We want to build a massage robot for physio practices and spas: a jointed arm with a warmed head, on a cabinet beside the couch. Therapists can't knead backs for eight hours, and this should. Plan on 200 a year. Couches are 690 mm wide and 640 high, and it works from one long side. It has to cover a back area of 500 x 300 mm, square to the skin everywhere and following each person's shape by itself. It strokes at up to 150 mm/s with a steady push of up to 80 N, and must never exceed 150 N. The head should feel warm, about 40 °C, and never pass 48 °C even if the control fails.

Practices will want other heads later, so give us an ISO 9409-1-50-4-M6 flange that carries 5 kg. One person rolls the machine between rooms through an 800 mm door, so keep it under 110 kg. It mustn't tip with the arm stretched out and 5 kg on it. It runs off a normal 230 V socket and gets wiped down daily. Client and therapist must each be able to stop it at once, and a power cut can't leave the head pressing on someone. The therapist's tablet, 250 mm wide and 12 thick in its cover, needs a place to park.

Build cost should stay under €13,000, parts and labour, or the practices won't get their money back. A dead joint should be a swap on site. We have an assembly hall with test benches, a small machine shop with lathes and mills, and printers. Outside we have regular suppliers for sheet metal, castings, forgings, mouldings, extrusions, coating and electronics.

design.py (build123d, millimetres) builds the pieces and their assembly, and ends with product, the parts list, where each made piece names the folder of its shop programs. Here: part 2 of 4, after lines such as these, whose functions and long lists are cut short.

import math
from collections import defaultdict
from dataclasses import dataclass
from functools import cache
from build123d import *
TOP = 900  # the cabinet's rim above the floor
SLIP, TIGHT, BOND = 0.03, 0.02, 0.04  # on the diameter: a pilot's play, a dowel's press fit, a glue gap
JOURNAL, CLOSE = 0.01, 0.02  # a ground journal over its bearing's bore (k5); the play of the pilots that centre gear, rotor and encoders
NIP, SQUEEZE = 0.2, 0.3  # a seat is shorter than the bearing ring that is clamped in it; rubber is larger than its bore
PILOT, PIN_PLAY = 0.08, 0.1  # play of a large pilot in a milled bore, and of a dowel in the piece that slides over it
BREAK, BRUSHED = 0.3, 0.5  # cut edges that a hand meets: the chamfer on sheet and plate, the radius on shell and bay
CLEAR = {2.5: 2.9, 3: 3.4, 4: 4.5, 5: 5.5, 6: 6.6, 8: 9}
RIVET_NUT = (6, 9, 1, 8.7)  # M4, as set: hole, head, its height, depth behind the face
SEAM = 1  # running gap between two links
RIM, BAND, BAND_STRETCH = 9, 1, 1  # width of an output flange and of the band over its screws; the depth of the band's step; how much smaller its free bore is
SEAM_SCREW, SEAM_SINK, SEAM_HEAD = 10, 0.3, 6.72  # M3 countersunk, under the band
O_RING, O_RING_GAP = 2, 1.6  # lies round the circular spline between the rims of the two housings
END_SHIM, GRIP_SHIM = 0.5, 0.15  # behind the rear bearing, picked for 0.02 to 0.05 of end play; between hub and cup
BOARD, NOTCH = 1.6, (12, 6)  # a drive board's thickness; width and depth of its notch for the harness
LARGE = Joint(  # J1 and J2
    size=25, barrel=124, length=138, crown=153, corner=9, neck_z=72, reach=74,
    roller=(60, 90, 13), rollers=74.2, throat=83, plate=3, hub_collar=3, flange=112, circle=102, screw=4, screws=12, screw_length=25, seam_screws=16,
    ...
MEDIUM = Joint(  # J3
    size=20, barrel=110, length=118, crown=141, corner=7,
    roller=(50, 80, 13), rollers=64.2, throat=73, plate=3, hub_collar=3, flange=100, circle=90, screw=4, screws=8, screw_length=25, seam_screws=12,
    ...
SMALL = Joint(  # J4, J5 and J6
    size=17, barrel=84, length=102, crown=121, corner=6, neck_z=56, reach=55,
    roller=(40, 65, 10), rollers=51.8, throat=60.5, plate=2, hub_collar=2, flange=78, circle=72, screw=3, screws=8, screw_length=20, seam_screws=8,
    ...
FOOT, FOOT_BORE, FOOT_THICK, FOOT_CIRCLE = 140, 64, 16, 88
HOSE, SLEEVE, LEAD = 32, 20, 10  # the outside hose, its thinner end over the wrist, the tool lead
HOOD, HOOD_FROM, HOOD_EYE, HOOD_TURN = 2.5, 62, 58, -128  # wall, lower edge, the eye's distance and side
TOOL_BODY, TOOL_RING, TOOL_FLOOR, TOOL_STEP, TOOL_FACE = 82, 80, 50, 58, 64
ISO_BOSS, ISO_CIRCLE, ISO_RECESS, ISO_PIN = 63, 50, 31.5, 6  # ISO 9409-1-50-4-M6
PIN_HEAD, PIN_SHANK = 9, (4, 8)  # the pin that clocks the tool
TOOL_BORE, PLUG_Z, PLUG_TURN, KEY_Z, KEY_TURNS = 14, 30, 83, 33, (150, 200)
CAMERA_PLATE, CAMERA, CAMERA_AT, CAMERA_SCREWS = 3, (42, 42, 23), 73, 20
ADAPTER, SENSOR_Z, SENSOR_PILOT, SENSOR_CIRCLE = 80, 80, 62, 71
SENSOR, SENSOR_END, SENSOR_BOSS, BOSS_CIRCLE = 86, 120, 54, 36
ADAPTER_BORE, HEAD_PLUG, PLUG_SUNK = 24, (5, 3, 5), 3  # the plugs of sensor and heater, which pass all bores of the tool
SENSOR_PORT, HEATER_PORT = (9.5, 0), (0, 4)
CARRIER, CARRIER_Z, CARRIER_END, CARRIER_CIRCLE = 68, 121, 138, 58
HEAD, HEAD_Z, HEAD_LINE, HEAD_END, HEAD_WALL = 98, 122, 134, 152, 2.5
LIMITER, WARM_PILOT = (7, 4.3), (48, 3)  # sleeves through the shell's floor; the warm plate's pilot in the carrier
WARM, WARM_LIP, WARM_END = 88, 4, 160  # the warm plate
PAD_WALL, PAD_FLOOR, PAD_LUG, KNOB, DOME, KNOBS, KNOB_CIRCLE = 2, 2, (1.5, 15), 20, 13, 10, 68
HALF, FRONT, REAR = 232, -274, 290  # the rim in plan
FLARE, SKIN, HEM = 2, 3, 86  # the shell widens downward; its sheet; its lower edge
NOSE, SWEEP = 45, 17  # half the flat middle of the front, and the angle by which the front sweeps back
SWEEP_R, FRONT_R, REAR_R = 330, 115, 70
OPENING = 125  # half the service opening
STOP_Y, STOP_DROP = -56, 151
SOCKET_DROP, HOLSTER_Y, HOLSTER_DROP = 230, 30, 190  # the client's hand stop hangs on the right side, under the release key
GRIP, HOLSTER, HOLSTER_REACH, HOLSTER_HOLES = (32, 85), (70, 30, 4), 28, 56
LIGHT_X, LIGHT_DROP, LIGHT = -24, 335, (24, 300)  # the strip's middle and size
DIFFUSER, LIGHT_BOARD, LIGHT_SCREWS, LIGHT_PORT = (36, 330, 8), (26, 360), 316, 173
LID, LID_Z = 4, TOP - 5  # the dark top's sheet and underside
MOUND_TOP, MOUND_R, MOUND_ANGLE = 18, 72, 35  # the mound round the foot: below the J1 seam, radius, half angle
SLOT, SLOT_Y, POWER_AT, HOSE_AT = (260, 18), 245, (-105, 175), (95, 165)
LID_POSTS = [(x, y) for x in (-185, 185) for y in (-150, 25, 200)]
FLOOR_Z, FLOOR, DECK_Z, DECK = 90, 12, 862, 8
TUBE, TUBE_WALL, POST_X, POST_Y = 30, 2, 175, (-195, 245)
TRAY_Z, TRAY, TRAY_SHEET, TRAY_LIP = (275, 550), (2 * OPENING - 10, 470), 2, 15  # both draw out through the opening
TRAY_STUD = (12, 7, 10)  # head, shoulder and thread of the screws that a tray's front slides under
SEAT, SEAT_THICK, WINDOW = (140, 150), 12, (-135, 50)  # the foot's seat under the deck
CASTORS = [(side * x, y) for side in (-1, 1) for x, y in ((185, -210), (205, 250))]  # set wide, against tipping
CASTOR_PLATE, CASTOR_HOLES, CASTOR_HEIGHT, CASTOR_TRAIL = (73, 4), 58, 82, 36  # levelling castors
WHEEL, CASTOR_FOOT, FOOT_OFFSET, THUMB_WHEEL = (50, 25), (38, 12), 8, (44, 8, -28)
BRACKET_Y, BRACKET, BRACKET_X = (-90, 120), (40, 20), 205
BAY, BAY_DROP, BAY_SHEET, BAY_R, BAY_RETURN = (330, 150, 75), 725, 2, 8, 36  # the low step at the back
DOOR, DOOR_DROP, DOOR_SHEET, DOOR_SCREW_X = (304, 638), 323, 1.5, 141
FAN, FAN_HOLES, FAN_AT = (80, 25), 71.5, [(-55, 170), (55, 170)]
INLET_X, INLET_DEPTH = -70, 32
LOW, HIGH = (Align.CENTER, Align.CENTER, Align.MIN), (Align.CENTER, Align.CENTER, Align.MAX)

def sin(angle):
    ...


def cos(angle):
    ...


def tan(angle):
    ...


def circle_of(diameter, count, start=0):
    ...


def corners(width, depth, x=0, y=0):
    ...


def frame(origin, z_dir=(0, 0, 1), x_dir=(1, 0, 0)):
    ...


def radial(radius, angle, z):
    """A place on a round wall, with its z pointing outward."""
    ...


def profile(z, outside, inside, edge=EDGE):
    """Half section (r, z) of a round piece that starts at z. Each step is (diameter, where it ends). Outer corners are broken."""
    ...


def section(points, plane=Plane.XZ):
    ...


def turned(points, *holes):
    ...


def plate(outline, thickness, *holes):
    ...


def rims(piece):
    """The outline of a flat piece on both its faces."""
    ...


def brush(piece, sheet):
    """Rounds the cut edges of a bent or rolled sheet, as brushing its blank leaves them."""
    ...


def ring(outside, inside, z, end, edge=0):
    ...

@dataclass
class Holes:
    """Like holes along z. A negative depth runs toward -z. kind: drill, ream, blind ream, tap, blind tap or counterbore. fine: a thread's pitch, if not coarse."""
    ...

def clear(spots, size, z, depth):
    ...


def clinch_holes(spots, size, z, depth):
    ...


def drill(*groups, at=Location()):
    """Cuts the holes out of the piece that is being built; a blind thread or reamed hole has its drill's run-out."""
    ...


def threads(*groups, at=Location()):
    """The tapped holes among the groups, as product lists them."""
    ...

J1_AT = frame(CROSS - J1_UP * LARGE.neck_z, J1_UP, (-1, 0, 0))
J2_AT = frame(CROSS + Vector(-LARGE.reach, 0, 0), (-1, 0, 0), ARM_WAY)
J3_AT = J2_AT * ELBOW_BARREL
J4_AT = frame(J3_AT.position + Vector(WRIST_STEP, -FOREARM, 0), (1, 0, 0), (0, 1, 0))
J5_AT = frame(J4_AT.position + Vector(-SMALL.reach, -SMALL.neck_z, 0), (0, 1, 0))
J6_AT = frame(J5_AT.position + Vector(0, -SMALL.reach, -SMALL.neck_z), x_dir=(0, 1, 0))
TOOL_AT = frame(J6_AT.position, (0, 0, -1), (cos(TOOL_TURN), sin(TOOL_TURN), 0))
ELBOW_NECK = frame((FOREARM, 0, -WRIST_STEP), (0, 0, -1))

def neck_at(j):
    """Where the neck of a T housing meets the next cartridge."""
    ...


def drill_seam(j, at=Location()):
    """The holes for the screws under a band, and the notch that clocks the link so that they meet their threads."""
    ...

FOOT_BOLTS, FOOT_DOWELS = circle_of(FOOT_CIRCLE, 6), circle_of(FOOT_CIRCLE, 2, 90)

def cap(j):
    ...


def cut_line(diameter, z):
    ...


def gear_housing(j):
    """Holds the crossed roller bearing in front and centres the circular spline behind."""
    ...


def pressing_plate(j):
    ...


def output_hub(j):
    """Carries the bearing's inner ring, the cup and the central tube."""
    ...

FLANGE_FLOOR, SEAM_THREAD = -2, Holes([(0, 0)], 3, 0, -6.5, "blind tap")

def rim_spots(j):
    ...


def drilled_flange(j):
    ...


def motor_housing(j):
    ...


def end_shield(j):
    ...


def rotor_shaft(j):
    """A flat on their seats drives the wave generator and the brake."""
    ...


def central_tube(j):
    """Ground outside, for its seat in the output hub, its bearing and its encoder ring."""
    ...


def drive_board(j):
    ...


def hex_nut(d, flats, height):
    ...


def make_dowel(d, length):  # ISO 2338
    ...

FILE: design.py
# ---------------------------------------------------------------- The pieces of each cartridge size
def make_gear_housing_25():
    return turned(*gear_housing(LARGE))


def make_pressing_plate_25():
    return plate(pressing_plate(LARGE), LARGE.plate)


def make_output_hub_25():
    return turned(*output_hub(LARGE))


def make_output_flange_25():
    return drilled_flange(LARGE)


def make_motor_housing_25():
    return turned(*motor_housing(LARGE))


def make_end_shield_25():
    return turned(*end_shield(LARGE))


def make_rotor_shaft_25():
    return rotor_shaft(LARGE)


def make_central_tube_25():
    return central_tube(LARGE)


def make_drive_board_25():
    return plate(drive_board(LARGE), BOARD)


def make_cap_25():
    return cap(LARGE)


def make_gear_housing_20():
    return turned(*gear_housing(MEDIUM))


def make_pressing_plate_20():
    return plate(pressing_plate(MEDIUM), MEDIUM.plate)


def make_output_hub_20():
    return turned(*output_hub(MEDIUM))


def make_output_flange_20():
    return drilled_flange(MEDIUM)


def make_motor_housing_20():
    return turned(*motor_housing(MEDIUM))


def make_end_shield_20():
    return turned(*end_shield(MEDIUM))


def make_rotor_shaft_20():
    return rotor_shaft(MEDIUM)


def make_central_tube_20():
    return central_tube(MEDIUM)


def make_drive_board_20():
    return plate(drive_board(MEDIUM), BOARD)


def make_cap_20():
    return cap(MEDIUM)


def make_gear_housing_17():
    return turned(*gear_housing(SMALL))


def make_pressing_plate_17():
    return plate(pressing_plate(SMALL), SMALL.plate)


def make_output_hub_17():
    return turned(*output_hub(SMALL))


def make_output_flange_17():
    return drilled_flange(SMALL)


def make_motor_housing_17():
    return turned(*motor_housing(SMALL))


def make_end_shield_17():
    return turned(*end_shield(SMALL))


def make_rotor_shaft_17():
    return rotor_shaft(SMALL)


def make_central_tube_17():
    return central_tube(SMALL)


def make_drive_board_17():
    return plate(drive_board(SMALL), BOARD)


def make_cap_17():
    return cap(SMALL)


# ---------------------------------------------------------------- Tool flange, force sensor, camera and head
ISO_SCREWS, ISO_DOWEL = circle_of(ISO_CIRCLE, 4, 45), circle_of(ISO_CIRCLE, 1)
SENSOR_SCREWS, BOSS_SCREWS, WARM_SCREWS = circle_of(SENSOR_CIRCLE, 6, 30), circle_of(BOSS_CIRCLE, 4, 45), circle_of(CARRIER_CIRCLE, KNOBS // 2, 180 / KNOBS)
CAMERA_SPOTS = [(CAMERA_AT + 8, side * CAMERA_SCREWS / 2) for side in (-1, 1)]
ADAPTER_Z, WARM_Z, TOOL_NECK = TOOL_FACE + CAMERA_PLATE, CARRIER_END + HEAD_WALL, Rot(180, 0, 0)
PLUG_AT = radial(TOOL_BODY / 2, PLUG_TURN, PLUG_Z)
KEYS_AT = [radial(TOOL_BODY / 2, turn, KEY_Z) for turn in KEY_TURNS]
TOOL_FLANGE_HOLES = [Holes(ISO_SCREWS, 6, TOOL_FACE, TOOL_FLOOR - TOOL_FACE, "tap"), Holes(ISO_DOWEL, ISO_PIN, TOOL_FACE, CAMERA_PLATE - PIN_HEAD - 0.5, "blind ream")]
SIDE_THREAD = Holes([(0, 0)], 8, 0, -7.5, "tap", 0.75)  # for the plug and the keys
ADAPTER_HOLES = [clear(ISO_SCREWS, 6, SENSOR_Z + 2, ADAPTER_Z - SENSOR_Z - 2), Holes(ISO_SCREWS, 11, SENSOR_Z + 2, -8.5, "counterbore"),
                 Holes(ISO_DOWEL, PIN_SHANK[0] - TIGHT, SENSOR_Z + 2, ADAPTER_Z - SENSOR_Z - 2, "ream"), Holes(SENSOR_SCREWS, 4, SENSOR_Z, ADAPTER_Z - SENSOR_Z, "tap")]
SENSOR_THREADS = Holes(BOSS_SCREWS, 5, SENSOR_END + 4, -12, "tap")
CARRIER_HOLES = [clear(BOSS_SCREWS, 5, CARRIER_END, SENSOR_END + 4 - CARRIER_END), Holes(BOSS_SCREWS, 10, CARRIER_END, -8, "counterbore"), Holes(WARM_SCREWS, 4, CARRIER_END, -10, "blind tap")]
WARM_HOLES = [clear(WARM_SCREWS, 4, WARM_END, WARM_Z - WARM_END), Holes(WARM_SCREWS, 8, WARM_END, WARM_Z + 10 - WARM_END, "counterbore")]
CAMERA_THREADS = Holes([(x - CAMERA_AT, y) for x, y in CAMERA_SPOTS], 3, 0, 6, "tap")


def tool_flange_profile():
    return profile(SEAM, [(TOOL_BODY, TOOL_FLOOR), (TOOL_RING, TOOL_STEP), (ISO_BOSS, TOOL_FACE)],
                   [(SMALL.spigot, SEAM + RIM), (SMALL.spigot - 3, TOOL_FLOOR), (TOOL_BORE, TOOL_STEP), (ISO_RECESS, TOOL_FACE)])


def make_tool_flange():
    with BuildPart() as flange:
        revolve(section(tool_flange_profile()), axis=Axis.Z)
        drill(*TOOL_FLANGE_HOLES)
        for at in (PLUG_AT, *KEYS_AT):
            drill(SIDE_THREAD, at=at)
        drill_seam(SMALL, TOOL_NECK)
    return flange.part


def camera_plate_outline():
    with BuildSketch() as outline:
        Circle(ADAPTER / 2)
        with Locations((CAMERA_AT / 2 + CAMERA[0] / 4, 0)):
            RectangleRounded(CAMERA_AT + CAMERA[0] / 2, CAMERA[1], 8)
        for spots, d in (([(0, 0)], ISO_RECESS + 0.5), (ISO_SCREWS, CLEAR[6]), (ISO_DOWEL, CLEAR[6]), (CAMERA_SPOTS, CLEAR[3])):
            with Locations(*spots):
                Circle(d / 2, mode=Mode.SUBTRACT)
    return outline.sketch


def make_camera_plate():
    return plate(camera_plate_outline(), CAMERA_PLATE)


def adapter_profile():
    return profile(TOOL_FACE - 4, [(ISO_RECESS - SLIP, ADAPTER_Z), (ADAPTER, SENSOR_Z), (SENSOR_PILOT + 2 - SLIP, SENSOR_Z + 2)], [(ADAPTER_BORE, SENSOR_Z + 2)])


def make_sensor_adapter():
    return turned(adapter_profile(), *ADAPTER_HOLES)


def make_diamond_pin():
    """Clocks the adapter on the tool flange. It is relieved toward the pilot, so that both go in at once; its shoulder and the flange's blind hole shut it in."""
    with BuildPart() as pin:
        add(make_dowel(*PIN_SHANK))
        with BuildSketch():
            Circle((ISO_PIN - TIGHT) / 2)
            Polygon((2.4, 0), (0, 4.6), (-2.4, 0), (0, -4.6), align=None, mode=Mode.INTERSECT)
        extrude(amount=-PIN_HEAD)
        chamfer(pin.faces().sort_by(Axis.Z)[0].edges().filter_by(GeomType.CIRCLE), 0.3)
    return pin.part


# The floors of the two sockets in the head; a plug stands on each, toward the tool flange
SENSOR_SOCKET = Pos(*SENSOR_PORT, SENSOR_Z + 3 + PLUG_SUNK) * Rot(0, 0, 90)
HEATER_SOCKET = Pos(*HEATER_PORT, -2.5)


def make_head_plug():
    with BuildPart() as plug:
        Box(*HEAD_PLUG, align=HIGH)
    return plug.part


def make_force_sensor():
    """Six axes: the outer ring is screwed to the adapter, the inner boss carries the head."""
    shape = profile(SENSOR_Z, [(SENSOR, SENSOR_END), (SENSOR_BOSS - SLIP, SENSOR_END + 4)], [(SENSOR_PILOT + 2, SENSOR_Z + 3), (TOOL_BORE, SENSOR_END + 4)])
    with BuildPart() as sensor:
        revolve(section(shape), axis=Axis.Z)
        revolve(section([(ADAPTER / 2, SENSOR_Z), (SENSOR / 2, SENSOR_Z), (SENSOR / 2, SENSOR_Z + 6)]), axis=Axis.Z, mode=Mode.SUBTRACT)
        drill(clear(SENSOR_SCREWS, 4, SENSOR_Z, 12), Holes(SENSOR_SCREWS, 7.5, SENSOR_END, SENSOR_Z + 12 - SENSOR_END), SENSOR_THREADS)
        add(SENSOR_SOCKET * make_head_plug(), mode=Mode.SUBTRACT)
    return sensor.part


def carrier_profile():
    return profile(CARRIER_Z, [(CARRIER, CARRIER_END)], [(SENSOR_BOSS, SENSOR_END + 4), (TOOL_BORE, CARRIER_END - WARM_PILOT[1]), (WARM_PILOT[0], CARRIER_END)])


def make_head_carrier():
    return turned(carrier_profile(), *CARRIER_HOLES)


def make_head_shell():
    """A cover only: steel sleeves in its floor take the screws' load from warm plate to carrier."""
    r, neck = HEAD / 2, CARRIER / 2 + 0.5
    with BuildPart() as shell:
        with Locations((0, 0, HEAD_Z)):
            Cylinder(r, HEAD_END - HEAD_Z, align=LOW)
        fillet(shell.edges().filter_by(GeomType.CIRCLE).sort_by(Axis.Z)[0], 11)
        fillet(shell.edges().filter_by(GeomType.CIRCLE).sort_by(Axis.Z)[-1], 1.5)
        cut_line(HEAD, HEAD_LINE)
        with BuildSketch(Plane.XZ):  # the room under the dome, between the skirt and the cup round the carrier
            with Locations((neck + HEAD_WALL, HEAD_Z + HEAD_WALL)):
                hollow = Rectangle(r - neck - 2 * HEAD_WALL, HEAD_END - HEAD_Z, align=Align.MIN)
            fillet(hollow.vertices().group_by(Axis.Y)[0].sort_by(Axis.X)[-1], 11 - HEAD_WALL)
        revolve(axis=Axis.Z, mode=Mode.SUBTRACT)
        drill(Holes([(0, 0)], 2 * neck, HEAD_Z, CARRIER_END - HEAD_Z), Holes([(0, 0)], 2 * (neck + HEAD_WALL) + 1, WARM_Z, HEAD_END - WARM_Z),
              Holes([(0, 0)], WARM_PILOT[0] + 0.6, CARRIER_END, HEAD_WALL), Holes(WARM_SCREWS, LIMITER[0], CARRIER_END, HEAD_WALL))
    return shell.part


def make_compression_limiter():
    return ring(*LIMITER, 0, HEAD_WALL)


KNOB_SPOTS = circle_of(KNOB_CIRCLE, KNOBS) + [(0, 0)]
WARM_FROM, WARM_POCKET = CARRIER_END - WARM_PILOT[1] + 0.5, (WARM_PILOT[0] - 4, WARM_END - WARM_LIP)
WARM_OUTSIDE = [(WARM_PILOT[0] - PILOT, WARM_Z), (CARRIER, WARM_END - WARM_LIP), (WARM, WARM_END)]


def make_warm_plate():
    """Its domes fill the pad's knobs, and carry force, torque and heat into them."""
    with BuildPart() as warm:
        revolve(section(profile(WARM_FROM, WARM_OUTSIDE, [WARM_POCKET, (0, WARM_END)])), axis=Axis.Z)
        with Locations(*[(x, y, WARM_END) for x, y in KNOB_SPOTS]):
            Sphere(DOME / 2, arc_size1=0, align=LOW)
        drill(*WARM_HOLES)
    return warm.part


def make_heater():
    with BuildPart() as heater:
        Cylinder(21, 1.5, align=HIGH)
        with Locations((10, 0, -1.5)):
            Box(7, 15, 4, align=HIGH)  # thermal cut-out and thermistor
        with Locations((*HEATER_PORT, -1.5)):
            Box(HEAD_PLUG[0] + 2, HEAD_PLUG[1] + 2, PLUG_SUNK + 1, align=HIGH)
        add(HEATER_SOCKET * make_head_plug(), mode=Mode.SUBTRACT)
    return heater.part


def pad_skin():
    top = WARM_END - WARM_LIP - PAD_WALL
    with BuildPart() as skin:
        with Locations((0, 0, top)):
            Cylinder(WARM / 2 + PAD_WALL, WARM_END + PAD_FLOOR - top, align=LOW)
        with Locations(*[(x, y, WARM_END + PAD_FLOOR) for x, y in KNOB_SPOTS]):
            Sphere(KNOB / 2, arc_size1=0, align=LOW)
    return skin.part


def pad_room():
    lip = WARM_END - WARM_LIP
    with BuildPart() as room:
        with Locations((0, 0, WARM_END)):
            Cylinder(WARM / 2, WARM_LIP + PAD_WALL, align=HIGH)
        with Locations((0, 0, lip)), PolarLocations(WARM / 2, 4):
            Box(2 * PAD_LUG[0], PAD_LUG[1], PAD_WALL, align=HIGH, mode=Mode.SUBTRACT)
        with Locations(*[(x, y, WARM_END) for x, y in KNOB_SPOTS]):
            Sphere(DOME / 2, arc_size1=0, align=LOW)
    return room.part


def make_knob_pad():
    """Its four lugs stretch over the warm plate's lip, so that it comes off for cleaning."""
    with BuildPart() as pad:
        add(pad_skin())
        add(pad_room(), mode=Mode.SUBTRACT)
    return pad.part


def make_depth_camera():
    with BuildPart() as camera:
        Box(*CAMERA, align=LOW)
        fillet(camera.edges().filter_by(Axis.Z), 8)
        drill(CAMERA_THREADS, Holes([(0, -9), (0, 9)], 10, CAMERA[2], -1))
    return camera.part


def make_tool_plug():
    """An M8 socket with its angled plug; the lead leaves along -x."""
    with BuildPart() as plug:
        Cylinder(4, 7, align=HIGH)
        Cylinder(6.5, HOOD_EYE - TOOL_BODY / 2 + 6, align=LOW)
        with Locations((0, 0, HOOD_EYE - TOOL_BODY / 2)):
            Cylinder(6, 10, rotation=(0, -90, 0), align=LOW)
    return plug.part


def make_guide_key():
    with BuildPart() as key:
        Cylinder(4, 7, align=HIGH)
        Cylinder(4.5, 1, align=LOW)
    return key.part


# ---------------------------------------------------------------- Cabinet: shell and top
def facet(angle, x, y):
    """A flat of the shell through a point of the rim, seen from outside: x to the right, y up its slope, z outward."""
    return frame((x, y, TOP), (cos(angle) * cos(FLARE), sin(angle) * cos(FLARE), sin(FLARE)), (-sin(angle), cos(angle), 0))


SWEEP_X = NOSE + SWEEP_R * tan(SWEEP / 2)
FRONT_AT, LEFT_AT, RIGHT_AT, REAR_AT = facet(270, 0, FRONT), facet(180, -HALF, 0), facet(0, HALF, 0), facet(90, 0, REAR)
STOP_AT = LEFT_AT * Pos(-STOP_Y, -STOP_DROP)
RELEASE_SPOT, SOCKET_SPOT = (STOP_Y, -STOP_DROP), (STOP_Y, -SOCKET_DROP)
RELEASE_AT, SOCKET_AT, HOLSTER_AT = RIGHT_AT * Pos(RELEASE_SPOT), RIGHT_AT * Pos(SOCKET_SPOT), RIGHT_AT * Pos(HOLSTER_Y, -HOLSTER_DROP)
HAND_STOP_AT = HOLSTER_AT * frame((0, HOLSTER[1] / 2, HOLSTER_REACH), (0, 1, 0), (0, 0, 1))
HOLSTER_SCREWS = [(side * HOLSTER_HOLES / 2, 0) for side in (-1, 1)]
RIGHT_HOLES = [Holes([RELEASE_SPOT], 19.2, 0, -SKIN), Holes([SOCKET_SPOT], 16.2, 0, -SKIN), clinch_holes([(HOLSTER_Y + x, y - HOLSTER_DROP) for x, y in HOLSTER_SCREWS], 4, 0, -SKIN)]
LIGHT_AT = FRONT_AT * Pos(LIGHT_X, -LIGHT_DROP, -SKIN)
DOOR_AT, BAY_AT = REAR_AT * Pos(0, -DOOR_DROP), REAR_AT * Pos(0, -BAY_DROP)
DOOR_SCREWS = [(side * DOOR_SCREW_X, y) for side in (-1, 1) for y in (-295, 0, 295)]
BAY_SCREWS = corners(2 * DOOR_SCREW_X, 100)
DOOR_NUTS, LIGHT_R = clinch_holes(DOOR_SCREWS, 4, 0, -SKIN), 5
SHELL_STUD, DOOR_STUD, BAY_STUD = Holes([(DOOR_SCREW_X, -150)], 6, 0, -SKIN), Holes([(100, -260)], 6, DOOR_SHEET, -DOOR_SHEET), Holes([(0, 30)], 6, BAY[2], -BAY_SHEET)
STOP_HOLE = 22.3  # IEC 60947-5-1


def plan(z, inset=0):
    """The corners of the shell's flats at a height, from the middle of the front round to the right and back."""
    out = (TOP - z) * tan(FLARE) - inset / cos(FLARE)
    nose, side = SWEEP_X + out * tan(SWEEP / 2), HALF + out
    right = [(nose, FRONT - out), (side, FRONT - out + (side - nose) * tan(SWEEP)), (side, REAR + out)]
    return right + [(-x, y) for x, y in right[::-1]]


PLAN_RADII = [SWEEP_R, FRONT_R, REAR_R, REAR_R, FRONT_R, SWEEP_R]


def plan_outline(z, inset):
    with BuildSketch() as outline:
        Polygon(*plan(z, inset), align=None)
        for corner, r in zip(plan(z, inset), PLAN_RADII):
            fillet(outline.vertices().sort_by_distance(corner)[0], r - inset)
    return outline.sketch


def shell_body(inset):
    with BuildPart() as body:
        below = Plane.XY.offset(HEM - 60)
        extrude(section(plan(below.origin.Z, inset), below), TOP - HEM + 120)
        draft(body.faces().filter_by(Plane.XY, reverse=True), below, FLARE)
        for corner, r in zip(plan(TOP / 2, inset), PLAN_RADII):
            upright = body.edges().filter_by(lambda edge: edge.bounding_box().size.Z > TOP / 2)
            fillet(upright.sort_by_distance((*corner, TOP / 2))[0], r - inset)
    return body.part


def make_shell():
    with BuildPart() as shell:
        add(shell_body(0))
        add(shell_body(SKIN), mode=Mode.SUBTRACT)
        split(bisect_by=Plane.XY.offset(HEM))
        split(bisect_by=Plane.XY.offset(TOP), keep=Keep.BOTTOM)
        with Locations((0, REAR, 0)):
            Box(2 * OPENING, 100, TOP + 10, align=LOW, mode=Mode.SUBTRACT)
        with BuildSketch(LIGHT_AT):
            RectangleRounded(*LIGHT, LIGHT_R)
        extrude(amount=SKIN, mode=Mode.SUBTRACT)
        brush(shell, SKIN)  # rim, hem, the light's window and both sides of the service opening
        drill(Holes([(0, 0)], STOP_HOLE, 0, -SKIN), at=STOP_AT)
        drill(*RIGHT_HOLES, at=RIGHT_AT)
        drill(DOOR_NUTS, SHELL_STUD, at=DOOR_AT)
        drill(clear(BAY_SCREWS, 4, 0, -SKIN), at=BAY_AT)
    return shell.part


def make_holster():
    """The hand stop hangs in it by its collar; its cord goes in through the slit."""
    (width, height, thick), r = HOLSTER, GRIP[0] / 2 + 0.5
    with BuildPart() as holster:
        with BuildSketch():
            RectangleRounded(width, height, 5)
        extrude(amount=thick)
        with Locations((0, 0, HOLSTER_REACH)):
            Cylinder(r + thick, height, rotation=(90, 0, 0))
            Box(1.5 * r, height, HOLSTER_REACH, align=HIGH)
            Cylinder(r, height, rotation=(90, 0, 0), mode=Mode.SUBTRACT)
            Box(10, height, 2 * r, align=LOW, mode=Mode.SUBTRACT)
        drill(clear(HOLSTER_SCREWS, 4, 0, thick))
    return holster.part


def top_form(below, outline):
    """The dark top's face with its mound round the foot, or the same so far below it, as a solid on an outline."""
    r, z, depth = MOUND_R - below * tan(45 - MOUND_ANGLE / 2), -MOUND_TOP - below, 220
    with BuildPart() as form:
        extrude(Pos(0, 0, LID_Z + LID - below) * outline, -20)
        add(J1_AT * turned([(0, z), (r, z), (r + depth * tan(MOUND_ANGLE), z - depth), (0, z - depth)]))
        split(bisect_by=Plane.XY.offset(LID_Z - 10))
        root = form.edges().filter_by(GeomType.ELLIPSE).filter_by_position(Axis.Z, LID_Z - 1, TOP).filter_by(lambda edge: abs(edge.center().X) < HALF - 80)
        fillet(root, 12 + below)
        fillet(form.faces().filter_by(Plane(J1_AT)).sort_by(SortBy.AREA)[-1].edges(), 6 - below)
    return form.part


def top_outline():
    with BuildSketch() as outline:
        add(plan_outline(TOP, SKIN + 1))
        with Locations((0, SLOT_Y)):
            SlotOverall(*SLOT, mode=Mode.SUBTRACT)
        for spot, d in ((POWER_AT, 19), (HOSE_AT, HOSE + 8)):
            with Locations(spot):
                Circle(d / 2, mode=Mode.SUBTRACT)
    return outline.sketch


TOP_HOLE = LARGE.barrel + 6


def make_top():
    with BuildPart() as top:
        add(top_form(0, top_outline()))
        add(top_form(LID, section(corners(4 * HALF, 4 * REAR), Plane.XY)), mode=Mode.SUBTRACT)
        drill(Holes([(0, 0)], TOP_HOLE, 0, -MOUND_TOP - 15), at=J1_AT)
    return top.part


def make_top_post():
    return turned(top_post_profile(), TOP_POST_THREAD)


def top_post_profile():
    return profile(0, [(20, LID_Z - DECK_Z - DECK)], [(0, LID_Z - DECK_Z - DECK)])


TOP_POST_THREAD = Holes([(0, 0)], 4, 0, 14, "blind tap")


def make_tablet_pocket():
    """Closes the slot in the top from below."""
    with BuildPart() as pocket:
        with BuildSketch():
            SlotOverall(SLOT[0] + 14, SLOT[1] + 14)
        extrude(amount=-2)
        with BuildSketch():
            SlotOverall(SLOT[0] + 4, SLOT[1] + 4)
        extrude(amount=-22)
        with BuildSketch():
            SlotOverall(*SLOT)
        extrude(amount=-20, mode=Mode.SUBTRACT)
    return pocket.part


LIGHT_SPOTS = [(0, y) for y in (-LIGHT_SCREWS / 2, LIGHT_SCREWS / 2)]
DIFFUSER_HOLES, POCKET_DEPTH = Holes(LIGHT_SPOTS, 3, -DIFFUSER[2], DIFFUSER[2], "tap"), 5
DIFFUSER_BACK, DIFFUSER_FACE, DIFFUSER_POCKET = (*DIFFUSER[:2], 3), (LIGHT[0] - 0.6, LIGHT[1] - 0.6, LIGHT_R - 0.3), (LIGHT[0] - 4, LIGHT[1] - 4, LIGHT_R)


def make_diffuser():
    with BuildPart() as diffuser:
        with BuildSketch():
            RectangleRounded(*DIFFUSER_BACK)
        extrude(amount=-DIFFUSER[2])
        with BuildSketch():
            RectangleRounded(*DIFFUSER_FACE)
        extrude(amount=SKIN)
        with BuildSketch(Plane.XY.offset(-DIFFUSER[2])):
            RectangleRounded(*DIFFUSER_POCKET)
        extrude(amount=POCKET_DEPTH, mode=Mode.SUBTRACT)
        drill(DIFFUSER_HOLES)
    return diffuser.part


def light_board_outline():
    with BuildSketch() as outline:
        RectangleRounded(*LIGHT_BOARD, 2)
        with Locations(*LIGHT_SPOTS):
            Circle(1.6, mode=Mode.SUBTRACT)
    return outline.sketch


def make_light_board():
    return plate(light_board_outline(), BOARD)


def bent(path, thickness, radii, plane, width):
    """A sheet of that width, bent along a middle line in the plane."""
    points = [Vector(p) for p in path]
    ways = [(b - a).normalized() for a, b in zip(points, points[1:])]
    normals = [Vector(-way.Y, way.X) for way in ways]
    mitres = [normals[0], *((a + b) / (1 + a.dot(b)) for a, b in zip(normals, normals[1:])), normals[-1]]
    sides = {side: [p + m * side * thickness / 2 for p, m in zip(points, mitres)] for side in (1, -1)}
    with BuildPart() as sheet:
        with BuildSketch(plane) as shape:
            with BuildLine():
                Polyline(*sides[1], *sides[-1][::-1], close=True)
            make_face()
            for k, r in enumerate(radii, 1):
                inside = 1 if ways[k - 1].cross(ways[k]).Z > 0 else -1
                fillet(shape.vertices().sort_by_distance(sides[inside][k])[0], r)
                fillet(shape.vertices().sort_by_distance(sides[-inside][k])[0], r + thickness)
        extrude(amount=width / 2, both=True)
    return sheet.part


BRACKET_REACH = HALF - SKIN - BRACKET_X + (TOP - DECK_Z - DECK) * tan(FLARE)  # from its screw to the shell's inner face
BRACKET_HOLE = Holes([(0, 0)], 7, 0, SKIN)


def bracket_bends():
    heel = BRACKET_REACH - SKIN / 2 * (tan(FLARE) + 1 / cos(FLARE))
    return [(-9, SKIN / 2), (heel, SKIN / 2), (heel - BRACKET[1] * sin(FLARE), SKIN / 2 + BRACKET[1] * cos(FLARE))], SKIN, [SKIN + 1]


def make_shell_bracket():
    with BuildPart() as bracket:
        add(bent(*bracket_bends(), Plane.XZ, BRACKET[0]))
        drill(BRACKET_HOLE)
    return bracket.part


BAY_LIP, BAY_LIP_WIDTH, INLET_CUT, INLET_SCREWS = 70, BAY[0] - 22, (27.5, 47.5), [(INLET_X + side * 20, 0) for side in (-1, 1)]
BAY_LID_SPOTS = [(x, BAY[2] / 2) for x in (-110, 110)]
BAY_LID_AT = frame((0, BAY[1] / 2, 0), (0, 1, 0), (-1, 0, 0))
BAY_NUTS, INLET_NUTS = clinch_holes(BAY_SCREWS, 4, 0, BAY_SHEET), clinch_holes(INLET_SCREWS, 3, BAY[2], -BAY_SHEET)
BAY_LID_NUTS = clinch_holes(BAY_LID_SPOTS, 4, 0, -BAY_SHEET)
BAY_WALL = BAY[1] - 6 * BAY_SHEET


def bay_bends():
    """Middle line, thickness and radii of the wall, and of the lips above and below."""
    t = BAY_SHEET
    x, y, back = (BAY[0] - t) / 2, (BAY[1] - t) / 2, BAY[2] - t / 2
    return (([(BAY_RETURN - x, t / 2), (-x, t / 2), (-x, back), (x, back), (x, t / 2), (x - BAY_RETURN, t / 2)], t, [t, BAY_R, BAY_R, t]),
            ([(-y, back - BAY_LIP), (-y, back), (y, back), (y, back - BAY_LIP)], t, [t, t]))


def make_rear_bay():
    """The low step at the back, which holds the mains inlet."""
    wall, lips = bay_bends()
    with BuildPart() as bay:
        add(bent(*wall, Plane.XZ, BAY_WALL))
        add(bent(*lips, Plane.YZ, BAY_LIP_WIDTH))
        brush(bay, BAY_SHEET)
        with Locations((INLET_X, 0, BAY[2])):
            Box(*INLET_CUT, BAY_SHEET, align=HIGH, mode=Mode.SUBTRACT)
        drill(BAY_NUTS, INLET_NUTS, BAY_STUD)
        drill(BAY_LID_NUTS, at=BAY_LID_AT)
    return bay.part


def bay_lid_outline():
    with BuildSketch() as outline:
        with Locations((0, BAY[2] / 2 + 0.5)):
            Rectangle(BAY[0], BAY[2] - 1)
        fillet(outline.vertices().group_by(Axis.Y)[-1], BAY_R + BAY_SHEET)
        with Locations(*BAY_LID_SPOTS):
            Circle(CLEAR[4] / 2, mode=Mode.SUBTRACT)
    return outline.sketch


def make_bay_lid():
    return plate(bay_lid_outline(), LID)


FAN_SPOTS = [spot for x, y in FAN_AT for spot in corners(FAN_HOLES, FAN_HOLES, x, y)]
VENT, VENTS, VENT_PITCH, VENT_FIELDS = (60, 4), 8, 8, [*FAN_AT, *[(x, -y) for x, y in FAN_AT]]  # air goes in below and out above


def door_outline():
    with BuildSketch() as outline:
        RectangleRounded(*DOOR, 6)
        with Locations(*DOOR_SCREWS, *FAN_SPOTS):
            Circle(CLEAR[4] / 2, mode=Mode.SUBTRACT)
        with Locations(*DOOR_STUD.spots):
            Circle(DOOR_STUD.d / 2, mode=Mode.SUBTRACT)
        with Locations(*VENT_FIELDS), GridLocations(0, VENT_PITCH, 1, VENTS):
            SlotOverall(*VENT, mode=Mode.SUBTRACT)
    return outline.sketch


def make_service_door():
    with BuildPart() as door:
        extrude(door_outline(), DOOR_SHEET)
        vents = door.faces().sort_by(Axis.Z)[-1].inner_wires().filter_by(lambda wire: len(wire.edges()) > 1)
        chamfer(rims(door) + vents.edges(), BREAK)
    return door.part


# ---------------------------------------------------------------- Cabinet: frame and trays
POSTS = [(side * POST_X, y) for side in (-1, 1) for y in POST_Y]
POST_LENGTH, RAIL_LENGTH, SIDE_LENGTH = DECK_Z - FLOOR_Z - FLOOR, 2 * POST_X - TUBE, POST_Y[1] - POST_Y[0] - TUBE
TRAY_Y, TRAY_SCREW_X = sum(POST_Y) / 2, 100
TRAY_STUDS, TRAY_SCREWS = ([(side * TRAY_SCREW_X, y) for side in (-1, 1)] for y in POST_Y)
EARTH_AT, BONDING_AT, LUG, TOOTHED = (-200, 150), (-30, 285), 0.8, 0.7
FLOOR_THREADS = [Holes([spot for x, y in CASTORS for spot in corners(CASTOR_HOLES, CASTOR_HOLES, x, y)], 6, 0, FLOOR, "tap"), Holes([EARTH_AT, BONDING_AT], 6, 0, FLOOR, "tap")]
# The mains earth has a screw of its own. From a second, a wire goes to a stud on each of shell, door and bay
EARTH_LUG = Pos(*EARTH_AT, FLOOR_Z + FLOOR)
BONDING_LUGS = [Pos(*BONDING_AT, FLOOR_Z + FLOOR + LUG * k) * Rot(0, 0, turn) for k, turn in enumerate((180, 130, 80))]
STUD_LUGS = [at * frame((*stud.spots[0], stud.z + stud.depth), (0, 0, -1), (0, -1, 0)) for at, stud in ((DOOR_AT, SHELL_STUD), (DOOR_AT, DOOR_STUD), (BAY_AT, BAY_STUD))]
DECK_THREADS = Holes([(side * BRACKET_X, y) for side in (-1, 1) for y in BRACKET_Y], 5, 0, DECK, "tap")
DECK_HOLES = clear(LID_POSTS, 4, 0, DECK)
SEAT_HOLES = [clear(FOOT_BOLTS, 8, 0, SEAT_THICK), Holes(FOOT_DOWELS, 6 + PIN_PLAY, 0, SEAT_THICK, "ream")]
RAIL_NUTS = Holes([(side * TRAY_SCREW_X, 0) for side in (-1, 1)], RIVET_NUT[0], TUBE / 2, -TUBE_WALL)


def floor_outline():
    with BuildSketch() as outline:
        add(plan_outline(FLOOR_Z + FLOOR, SKIN + 2))
        with Locations(*POSTS):  # vents of the posts
            Circle(6, mode=Mode.SUBTRACT)
    return outline.sketch


def deck_outline():
    with BuildSketch() as outline:
        add(plan_outline(DECK_Z + DECK, SKIN + 14))
        with Locations((0, sum(WINDOW) / 2)):
            RectangleRounded(SEAT[0] + 2, WINDOW[1] - WINDOW[0], 5, mode=Mode.SUBTRACT)
        with Locations(HOSE_AT, POWER_AT):
            Circle(HOSE / 2 + 8, mode=Mode.SUBTRACT)
    return outline.sketch


def seat_outline():
    with BuildSketch() as outline:
        Rectangle(*SEAT)
        Circle(FOOT_BORE / 2 - 5, mode=Mode.SUBTRACT)
    return outline.sketch


def cheek_outline():
    """y of the cabinet, and the height above the deck's underside."""
    return section([(WINDOW[0], 0), (WINDOW[0], -30), (WINDOW[0] + 30, -85), (WINDOW[0] + 45, -85), (WINDOW[1], -10), (WINDOW[1], 0)], Plane.XY)


def make_floor_plate():
    with BuildPart() as floor:
        extrude(floor_outline(), FLOOR, dir=(0, 0, 1))
        chamfer(rims(floor), BREAK)
        drill(*FLOOR_THREADS)
    return floor.part


def make_deck():
    return plate(deck_outline(), DECK, DECK_THREADS, DECK_HOLES)


def make_arm_seat():
    return plate(seat_outline(), SEAT_THICK, *SEAT_HOLES)


def make_seat_cheek():
    return plate(cheek_outline(), DECK)


def frame_tube(length, *holes):
    with BuildPart() as tube:
        with BuildSketch(Plane.YZ):
            RectangleRounded(TUBE, TUBE, 2 * TUBE_WALL)
            RectangleRounded(TUBE - 2 * TUBE_WALL, TUBE - 2 * TUBE_WALL, TUBE_WALL, mode=Mode.SUBTRACT)
        extrude(amount=length / 2, both=True)
        drill(*holes)
    return tube.part


RAIL_VENT = Holes([(0, 0)], 4, TUBE / 2, -TUBE_WALL)

def make_frame_post():
    return frame_tube(POST_LENGTH)


def make_cross_rail():
    return frame_tube(RAIL_LENGTH, RAIL_NUTS)


def make_side_rail():
    return frame_tube(SIDE_LENGTH, RAIL_VENT)


# Units on the trays: tray, size, middle, grams, and what is ordered
UNITS = {
    "Drive supply": (0, (225, 124, 41), (0, -122), 1000, "enclosed power supply 48 V 600 W, 12.5 A, 225 x 124 x 41"),
    "Auxiliary supply": (0, (189, 77, 36), (0, -15), 580, "enclosed DC-DC converter 48 V to 24 V 150 W, 6.3 A, 189 x 77 x 36"),
    "Back-up supply": (0, (200, 66, 100), (0, 66), 2400, "DC back-up supply 48 V 15 A with charger, mains-fail contact and LiFePO4 battery 3 Ah with protection, thermistor and fuse, 200 x 66 x 100"),
    "Arm controller": (1, (200, 120, 55), (0, -118), 1300, "arm controller 48 V 15 A with precharge and brake chopper, CAN and two network ports, 200 x 120 x 55"),
    "Computer": (1, (130, 130, 50), (-48, 15), 900, "fanless computer 24 V 30 W, USB 3 ports with 5 V 0.9 A, two network ports"),
    "Therapy controller": (1, (100, 130, 40), (62, 152), 400,
                           "therapy controller 24 V: heater output 2 A, thermistor and force sensor inputs, light output, USB, force limit and watchdog relay with 2 NO, held closed while all is well"),
    "Router": (1, (100, 70, 25), (-60, 165), 200, "wireless router 24 V 5 W"),
}
# Units on the 35 mm rail (EN 60715): size, place along it, grams, and what is ordered
RAIL_Y, RAIL = 165, (230, 35, 7.5)
RAIL_UNITS = {
    "Mains filter": ((45, 90, 60), [-77], 250, "mains filter 250 V 10 A with terminals, rail mounting clip"),
    "Safety relay": ((22.5, 99, 114), [-40], 200, "two-channel safety relay 24 V 2 W, 3 NO and 1 NC, monitored reset, rail mounting clip"),
    "Contactor": ((36, 85, 66), [-7, 31], 220, "two-pole DC contactor 48 V 25 A, mirror contact, coil 24 V with diode, rail mounting clip"),
    "Terminal block": ((45, 58, 48), [75], 120, "fused terminal block 24 V, 8 ways, one with a 100 V 3 A diode, rail mounting clip"),
}
TRAY_NUTS = clinch_holes([(side * (RAIL[0] / 2 - 8), RAIL_Y) for side in (-1, 1)], 4, 0, TRAY_SHEET)
SUPPLY_THREADS = {"Drive supply": (corners(150, 50), 4), "Auxiliary supply": (corners(150, 50), 3)}
SCREW_IN = 4  # how deep a screw may enter a unit's base


def unit_threads(name):
    length, width, _ = UNITS[name][1]
    return Holes(*SUPPLY_THREADS.get(name, (corners(length - 30, width - 30)[::1 if length >= 200 else 2], 4)), 0, 6, "tap")


def unit_spots(name):
    x, y = UNITS[name][2]
    return [(x + dx, y + dy) for dx, dy in unit_threads(name).spots]


def tray_holes(level):
    units = [clear(unit_spots(name), unit_threads(name).d, 0, TRAY_SHEET) for name in UNITS if UNITS[name][0] == level]
    return [clear(TRAY_SCREWS, 4, 0, TRAY_SHEET), *units, *[TRAY_NUTS] * (level == 0)]


def tray_slots():
    """Open toward the front, where they slide under the studs."""
    with BuildSketch() as slots:
        with Locations(*[(x, y - TUBE / 2 + 0.5) for x, y in TRAY_STUDS]):
            SlotCenterToCenter(TUBE, TRAY_STUD[1] + 1, rotation=90)
    return slots.sketch


def tray_bends():
    x, t = (TRAY[0] - TRAY_SHEET) / 2, TRAY_SHEET
    return [(-x, TRAY_LIP), (-x, t / 2), (x, t / 2), (x, TRAY_LIP)], t, [t, t]


def tray(level):
    with BuildPart() as shelf:
        add(bent(*tray_bends(), Plane.XZ.offset(-TRAY_Y), TRAY[1]))
        extrude(tray_slots(), TRAY_SHEET, dir=(0, 0, 1), mode=Mode.SUBTRACT)
        drill(*tray_holes(level))
    return shelf.part


def make_power_tray():
    return tray(0)


def make_control_tray():
    return tray(1)


# ---------------------------------------------------------------- Cabinet: bought units
def make_unit(name):
    length, width, height = UNITS[name][1]
    with BuildPart() as case:
        Box(length, width, height, align=LOW)
        fillet(case.edges().filter_by(Axis.Z), 3)
        with Locations((0, -width / 6, height)), GridLocations(8, 0, length // 10, 1):  # vents or fins
            Box(3, width / 2, 3, align=HIGH, mode=Mode.SUBTRACT)
        drill(unit_threads(name))
    return case.part


def make_mounting_rail():
    length, width, height = RAIL
    half = [(13.5, 0), (13.5, height - 1), (width / 2, height - 1), (width / 2, height), (12.5, height), (12.5, 1)]
    with BuildPart() as rail:
        extrude(section(half + [(-y, z) for y, z in half[::-1]], Plane.YZ), length / 2, both=True)
        drill(clear([(x, 0) for x, _ in TRAY_NUTS.spots], 4, 0, 1))
    return rail.part


def make_rail_unit(name):
    (width, depth, height), top = RAIL_UNITS[name][0], RAIL[2]
    with BuildPart() as case:
        with Locations((0, 0, top - 3.5)):
            Box(width, depth, height, align=LOW)
            Box(width, RAIL[1] - 4, 3.5, align=LOW, mode=Mode.SUBTRACT)
        with Locations((0, 0, top)):
            Box(width, RAIL[1], 1, align=HIGH, mode=Mode.SUBTRACT)
    return case.part


def make_fan():
    size, thick = FAN
    with BuildPart() as fan:
        Box(size, size, thick, align=HIGH)
        fillet(fan.edges().filter_by(Axis.Z), 4)
        Cylinder(size / 2 - 2, thick, align=HIGH, mode=Mode.SUBTRACT)
        Cylinder(16, thick, align=HIGH)
        with PolarLocations(0, 2, 45, 180):
            Box(size - 3, 3, 3, align=HIGH)
        with Locations((0, 0, -thick / 2 - 1)), PolarLocations(25, 7):
            Box(22, 20, 1.2, rotation=(35, 0, 0))
        drill(Holes(corners(FAN_HOLES, FAN_HOLES), 4.3, 0, -thick))
    return fan.part


def make_mains_inlet():  # IEC 60320 C14
    with BuildPart() as inlet:
        Box(INLET_CUT[0] - 0.6, INLET_CUT[1] - 0.6, INLET_DEPTH, align=HIGH)
        with BuildSketch():
            RectangleRounded(31, 51.5, 3)
            SlotOverall(50, 10)
        extrude(amount=3)
        with Locations((0, -13.5, 3)):
            Box(24, 16, 16, align=HIGH, mode=Mode.SUBTRACT)
        with Locations((0, 14, 3)):
            Box(20, 13, 3, align=LOW)
        with Locations(*[(x - INLET_X, y, 3) for x, y in INLET_SCREWS]):
            CounterSinkHole(CLEAR[3] / 2, SEAM_HEAD / 2, depth=3, counter_sink_angle=90)
    return inlet.part


# Round parts in panels: thread, pitch, its length, bezel, its height, the nut's height
PANEL_PARTS = {"Stop button": (22, 1.5, 20, 29.5, 5, 6), "Power button": (19, 1, 24, 24, 4, 2.5), "Release key": (19, 1, 24, 24, 4, 2.5),
               "Hand stop socket": (16, 1, 11.5, 19, 7.5, 2), "Hose fitting": (HOSE + 8, 1.5, 15, HOSE + 16, 4, 6)}
STOP_RISE, STOP_DEPTH = 22, 47


def panel_part(name, bore=0):
    thread, _, length, bezel, height, _ = PANEL_PARTS[name]
    return turned(profile(-length, [(thread, 0), (bezel, height)], [(bore, height)]))


def panel_nut(name):
    thread, *_, height = PANEL_PARTS[name]
    return hex_nut(thread, thread + (3 if thread < 20 else 6), height)


def make_stop_button_head():
    """The same head sits on the client's hand stop."""
    collar, head = PANEL_PARTS["Stop button"][4], 12
    with BuildPart() as button:
        with Locations((0, 0, collar)):
            Cylinder(11, STOP_RISE - collar - head, align=LOW)
        with Locations((0, 0, STOP_RISE)):
            Cylinder(15, head, align=HIGH)
        fillet(button.edges().filter_by(GeomType.CIRCLE).sort_by(Axis.Z)[-1], 6)
    return button.part


def make_stop_contact_block():
    with BuildPart() as block:
        with Locations((0, 0, -12)):
            Box(30, 38, STOP_DEPTH - 12, align=HIGH)
            Cylinder(11, 8, align=HIGH, mode=Mode.SUBTRACT)
    return block.part


PLUG_RING, PLUG_LENGTH, COLLAR = 6, 28, (42, 20)  # the hand stop's plug, and the collar over its grip


def make_hand_stop_plug():
    return turned(profile(-PLUG_RING, [(19, 2), (17, PLUG_LENGTH)], [(16, 0), (0, PLUG_LENGTH)]))


def make_hand_stop():
    """A grip with a collar; the release key sits in the collar's side."""
    (d, length), (collar, height) = GRIP, COLLAR
    with BuildPart() as grip:
        revolve(section(profile(-length, [(12, 15 - length), (d, 0), COLLAR], [(0, height)], 2)), axis=Axis.Z)
        with Locations(radial(collar / 2 - 2, 0, height / 2)):
            Cylinder(6, 4, align=LOW)
    return grip.part


def make_castor_fork():
    """Plate and swivel are drawn as one with the housing"""
    (side, thick), (wheel, tread), (thumb, rim, thumb_z) = CASTOR_PLATE, WHEEL, THUMB_WHEEL
    drop, nose = CASTOR_HEIGHT - wheel / 2, -FOOT_OFFSET - thumb / 2
    with BuildPart() as fork:
        with BuildSketch():
            RectangleRounded(side, side, 7)
        extrude(amount=-thick)
        Cylinder(29, 14, align=HIGH)
        extrude(section([(nose, -14), (28, -14), (CASTOR_TRAIL + 14, 10 - drop), (CASTOR_TRAIL + 10, -drop - 8), (nose, -drop - 8)], Plane.YZ), tread / 2 + 7, both=True)
        with Locations((0, CASTOR_TRAIL, -drop)):
            Cylinder(wheel / 2 + 3, tread + 0.2, rotation=(0, 90, 0), mode=Mode.SUBTRACT)
            Cylinder(4, tread + 14, rotation=(0, 90, 0))
        with Locations((0, -FOOT_OFFSET, thumb_z)):
            Cylinder(thumb / 2 + 0.5, rim, mode=Mode.SUBTRACT)
            Cylinder(6, drop, align=HIGH, mode=Mode.SUBTRACT)
        drill(Holes(corners(CASTOR_HOLES, CASTOR_HOLES), 7, 0, -thick))
    return fork.part


def make_castor_wheel():
    return ring(WHEEL[0], 8.1, -WHEEL[1] / 2, WHEEL[1] / 2, 3)


def make_castor_foot():
    """The thumb wheel screws the rubber pad down until the wheel hangs clear; it is drawn set so. Pad, spindle and thumb wheel are one"""
    (pad, height), (thumb, rim, thumb_z) = CASTOR_FOOT, THUMB_WHEEL
    return turned(profile(-FLOOR_Z, [(pad, height - FLOOR_Z), (12, thumb_z - rim / 2), (thumb, thumb_z + rim / 2)], [(0, thumb_z + rim / 2)], 1))


# ---------------------------------------------------------------- Copies, joins and order of assembly
PIECES, PLACES, BODIES, JOINS = {}, defaultdict(list), defaultdict(list, cabinet=[]), []
X, Y, Z = Vector(1, 0, 0), Vector(0, 1, 0), Vector(0, 0, 1)
DRIVES, COUPLES = [], []
# Each axis: its size, the places of its housing side and of its output side, and the bodies that carry these
AXES = {"J1": (LARGE, J1_AT, J1_AT, "shoulder", "cabinet"),
        "J2": (LARGE, J2_AT, J1_AT * neck_at(LARGE), "upper arm", "shoulder"),
        "J3": (MEDIUM, J3_AT, J4_AT * ELBOW_NECK, "upper arm", "forearm"),
        "J4": (SMALL, J4_AT, J5_AT * neck_at(SMALL), "forearm", "wrist 1"),
        "J5": (SMALL, J5_AT, J6_AT * neck_at(SMALL), "wrist 1", "wrist 2"),
        "J6": (SMALL, J6_AT, TOOL_AT * TOOL_NECK, "wrist 2", "tool")}
WHITE, DARK, SILVER = "#f1efea paint", "#45474a plastic", "aluminium"


def made(name, material, finish, **more):
    PIECES[name] = {"folder": name.lower().replace(" ", "_"), "material": material, "finish": finish, **more}
    return name


def bought(name, order, material, finish, grams, **more):
    PIECES[name] = {"bought": order, "material": material, "finish": finish, "grams": grams, **more}
    return name


def standard(name, order, **more):
    PIECES[name] = {"bought": order, **more}
    return name


def put(piece, body, *places):
    """Places copies of a piece on a body, and gives their names."""
    first = len(PLACES[piece]) + 1
    PLACES[piece] += places
    names = [f"{piece}-{first + k}" for k in range(len(places))]
    BODIES[body] += names
    return names


def join(copies, to, how):
    JOINS.extend([copy, to[0], how] for copy in copies)
    return copies


def way(at, local=Z):
    return (at * Pos(local)).position - at.position


def step(copies, come=None, travel=0):
    return {"put": copies, "from": [round(v, 6) for v in come], "travel": travel} if come else {"put": copies}


def led_in(straight, *more):
    """A step whose way out goes on round corners."""
    return {"put": straight["put"], "path": [[round(v, 3) for v in move] for move in (Vector(straight["from"]) * straight["travel"], *more)]}


def group(name, steps, come, travel):
    return [{"group": name, "steps": steps}, step(["@" + name], come, travel)]


def screws(kind, d, length, body, at, spots, z, down=False, travel=25, locked=False):
    """Screws whose heads bear at z of a frame, on its upper side or, if down, on its lower. Those that bear turning loads are locked; lock cracks caps and covers."""
    name = standard(f"{kind} screw M{d}x{length}" + ", thread lock" * locked, f"{'ISO4762' if kind == 'Cap' else 'ISO7380'} M{d}x{length}")
    places = [at * Pos(x, y, z) * Rot(180 * down, 0, 0) for x, y in spots]
    return step(put(name, body, *places), way(places[0]), length + travel)


def thread(male, d, pitch, z, end):
    return {"male": male, "d": d, "pitch": pitch, "from": [0, 0, z], "to": [0, 0, end]}


def seam_threads(j):
    return [t for at in rim_spots(j) for t in threads(SEAM_THREAD, at=at)]


def bearing_seats(j):
    """What is held closer than the general tolerance: the seats and pilots that centre the mesh, and the faces that nip the output bearing."""
    def held(face, register, *features):
        return {"general": "ISO 2768-mK", "datums": [[d / 2, 0, z] for d, z in (face, register)], "features": list(features)}

    def seat(d, z, size):
        return {"at": [d / 2, 0, z], "size": size, "position": 0.03, "ra": 0.8}

    def pilot(d, z, size):
        return {"at": [d / 2, 0, z], "size": size, "ra": 0.8}

    def face(d, z):
        return {"at": [0, d / 2, z], "place": 0.02}

    housing, gear = (j.spline, j.spline_end - 1), (j.spline, j.spline_z + 1)
    shield, cup, inner = (j.mouth - CLOSE, j.motor_end - 1), (j.boss[1] - CLOSE, j.cup_z + 1), (j.bore - SLIP, j.roller_z + 1)
    return {f"Motor housing {j.size}": held((j.spline - 1, j.spline_end), housing, pilot(*housing, "H6"), seat(j.race, j.wall_end - 2, "H6"), seat(j.mouth, j.motor_end - 2, "H6"),
                                            face(j.spline + 2.5, j.rim_z + O_RING_GAP)),
            f"End shield {j.size}": held((j.stator + 3, j.motor_end), shield, pilot(*shield, "js6"), seat(j.race, j.shield_z + 2, "H6")),
            f"Gear housing {j.size}": held((j.spline - 1, j.spline_z), gear, pilot(*gear, "H6"), seat(j.body, j.roller_end - 2, "H6"),
                                           face(j.body - 2, j.roller_end), face(j.body + 3, j.roller_z + NIP), face(j.spline + 2.5, j.rim_z)),
            f"Output hub {j.size}": held((j.bore + 3, j.cup_z - GRIP_SHIM), cup, pilot(*cup, "js6"), seat(j.bore, j.roller_end - 2, "h6"), seat(j.tube, j.cup_z, "H7"),
                                         face(j.bore + 3, j.roller_end), face(j.tube + 3, j.hub_z)),
            f"Output flange {j.size}": held((j.bore + 3, j.roller_z), inner, pilot(*inner, "js7"), face(j.tube + 3, j.hub_z - NIP))}
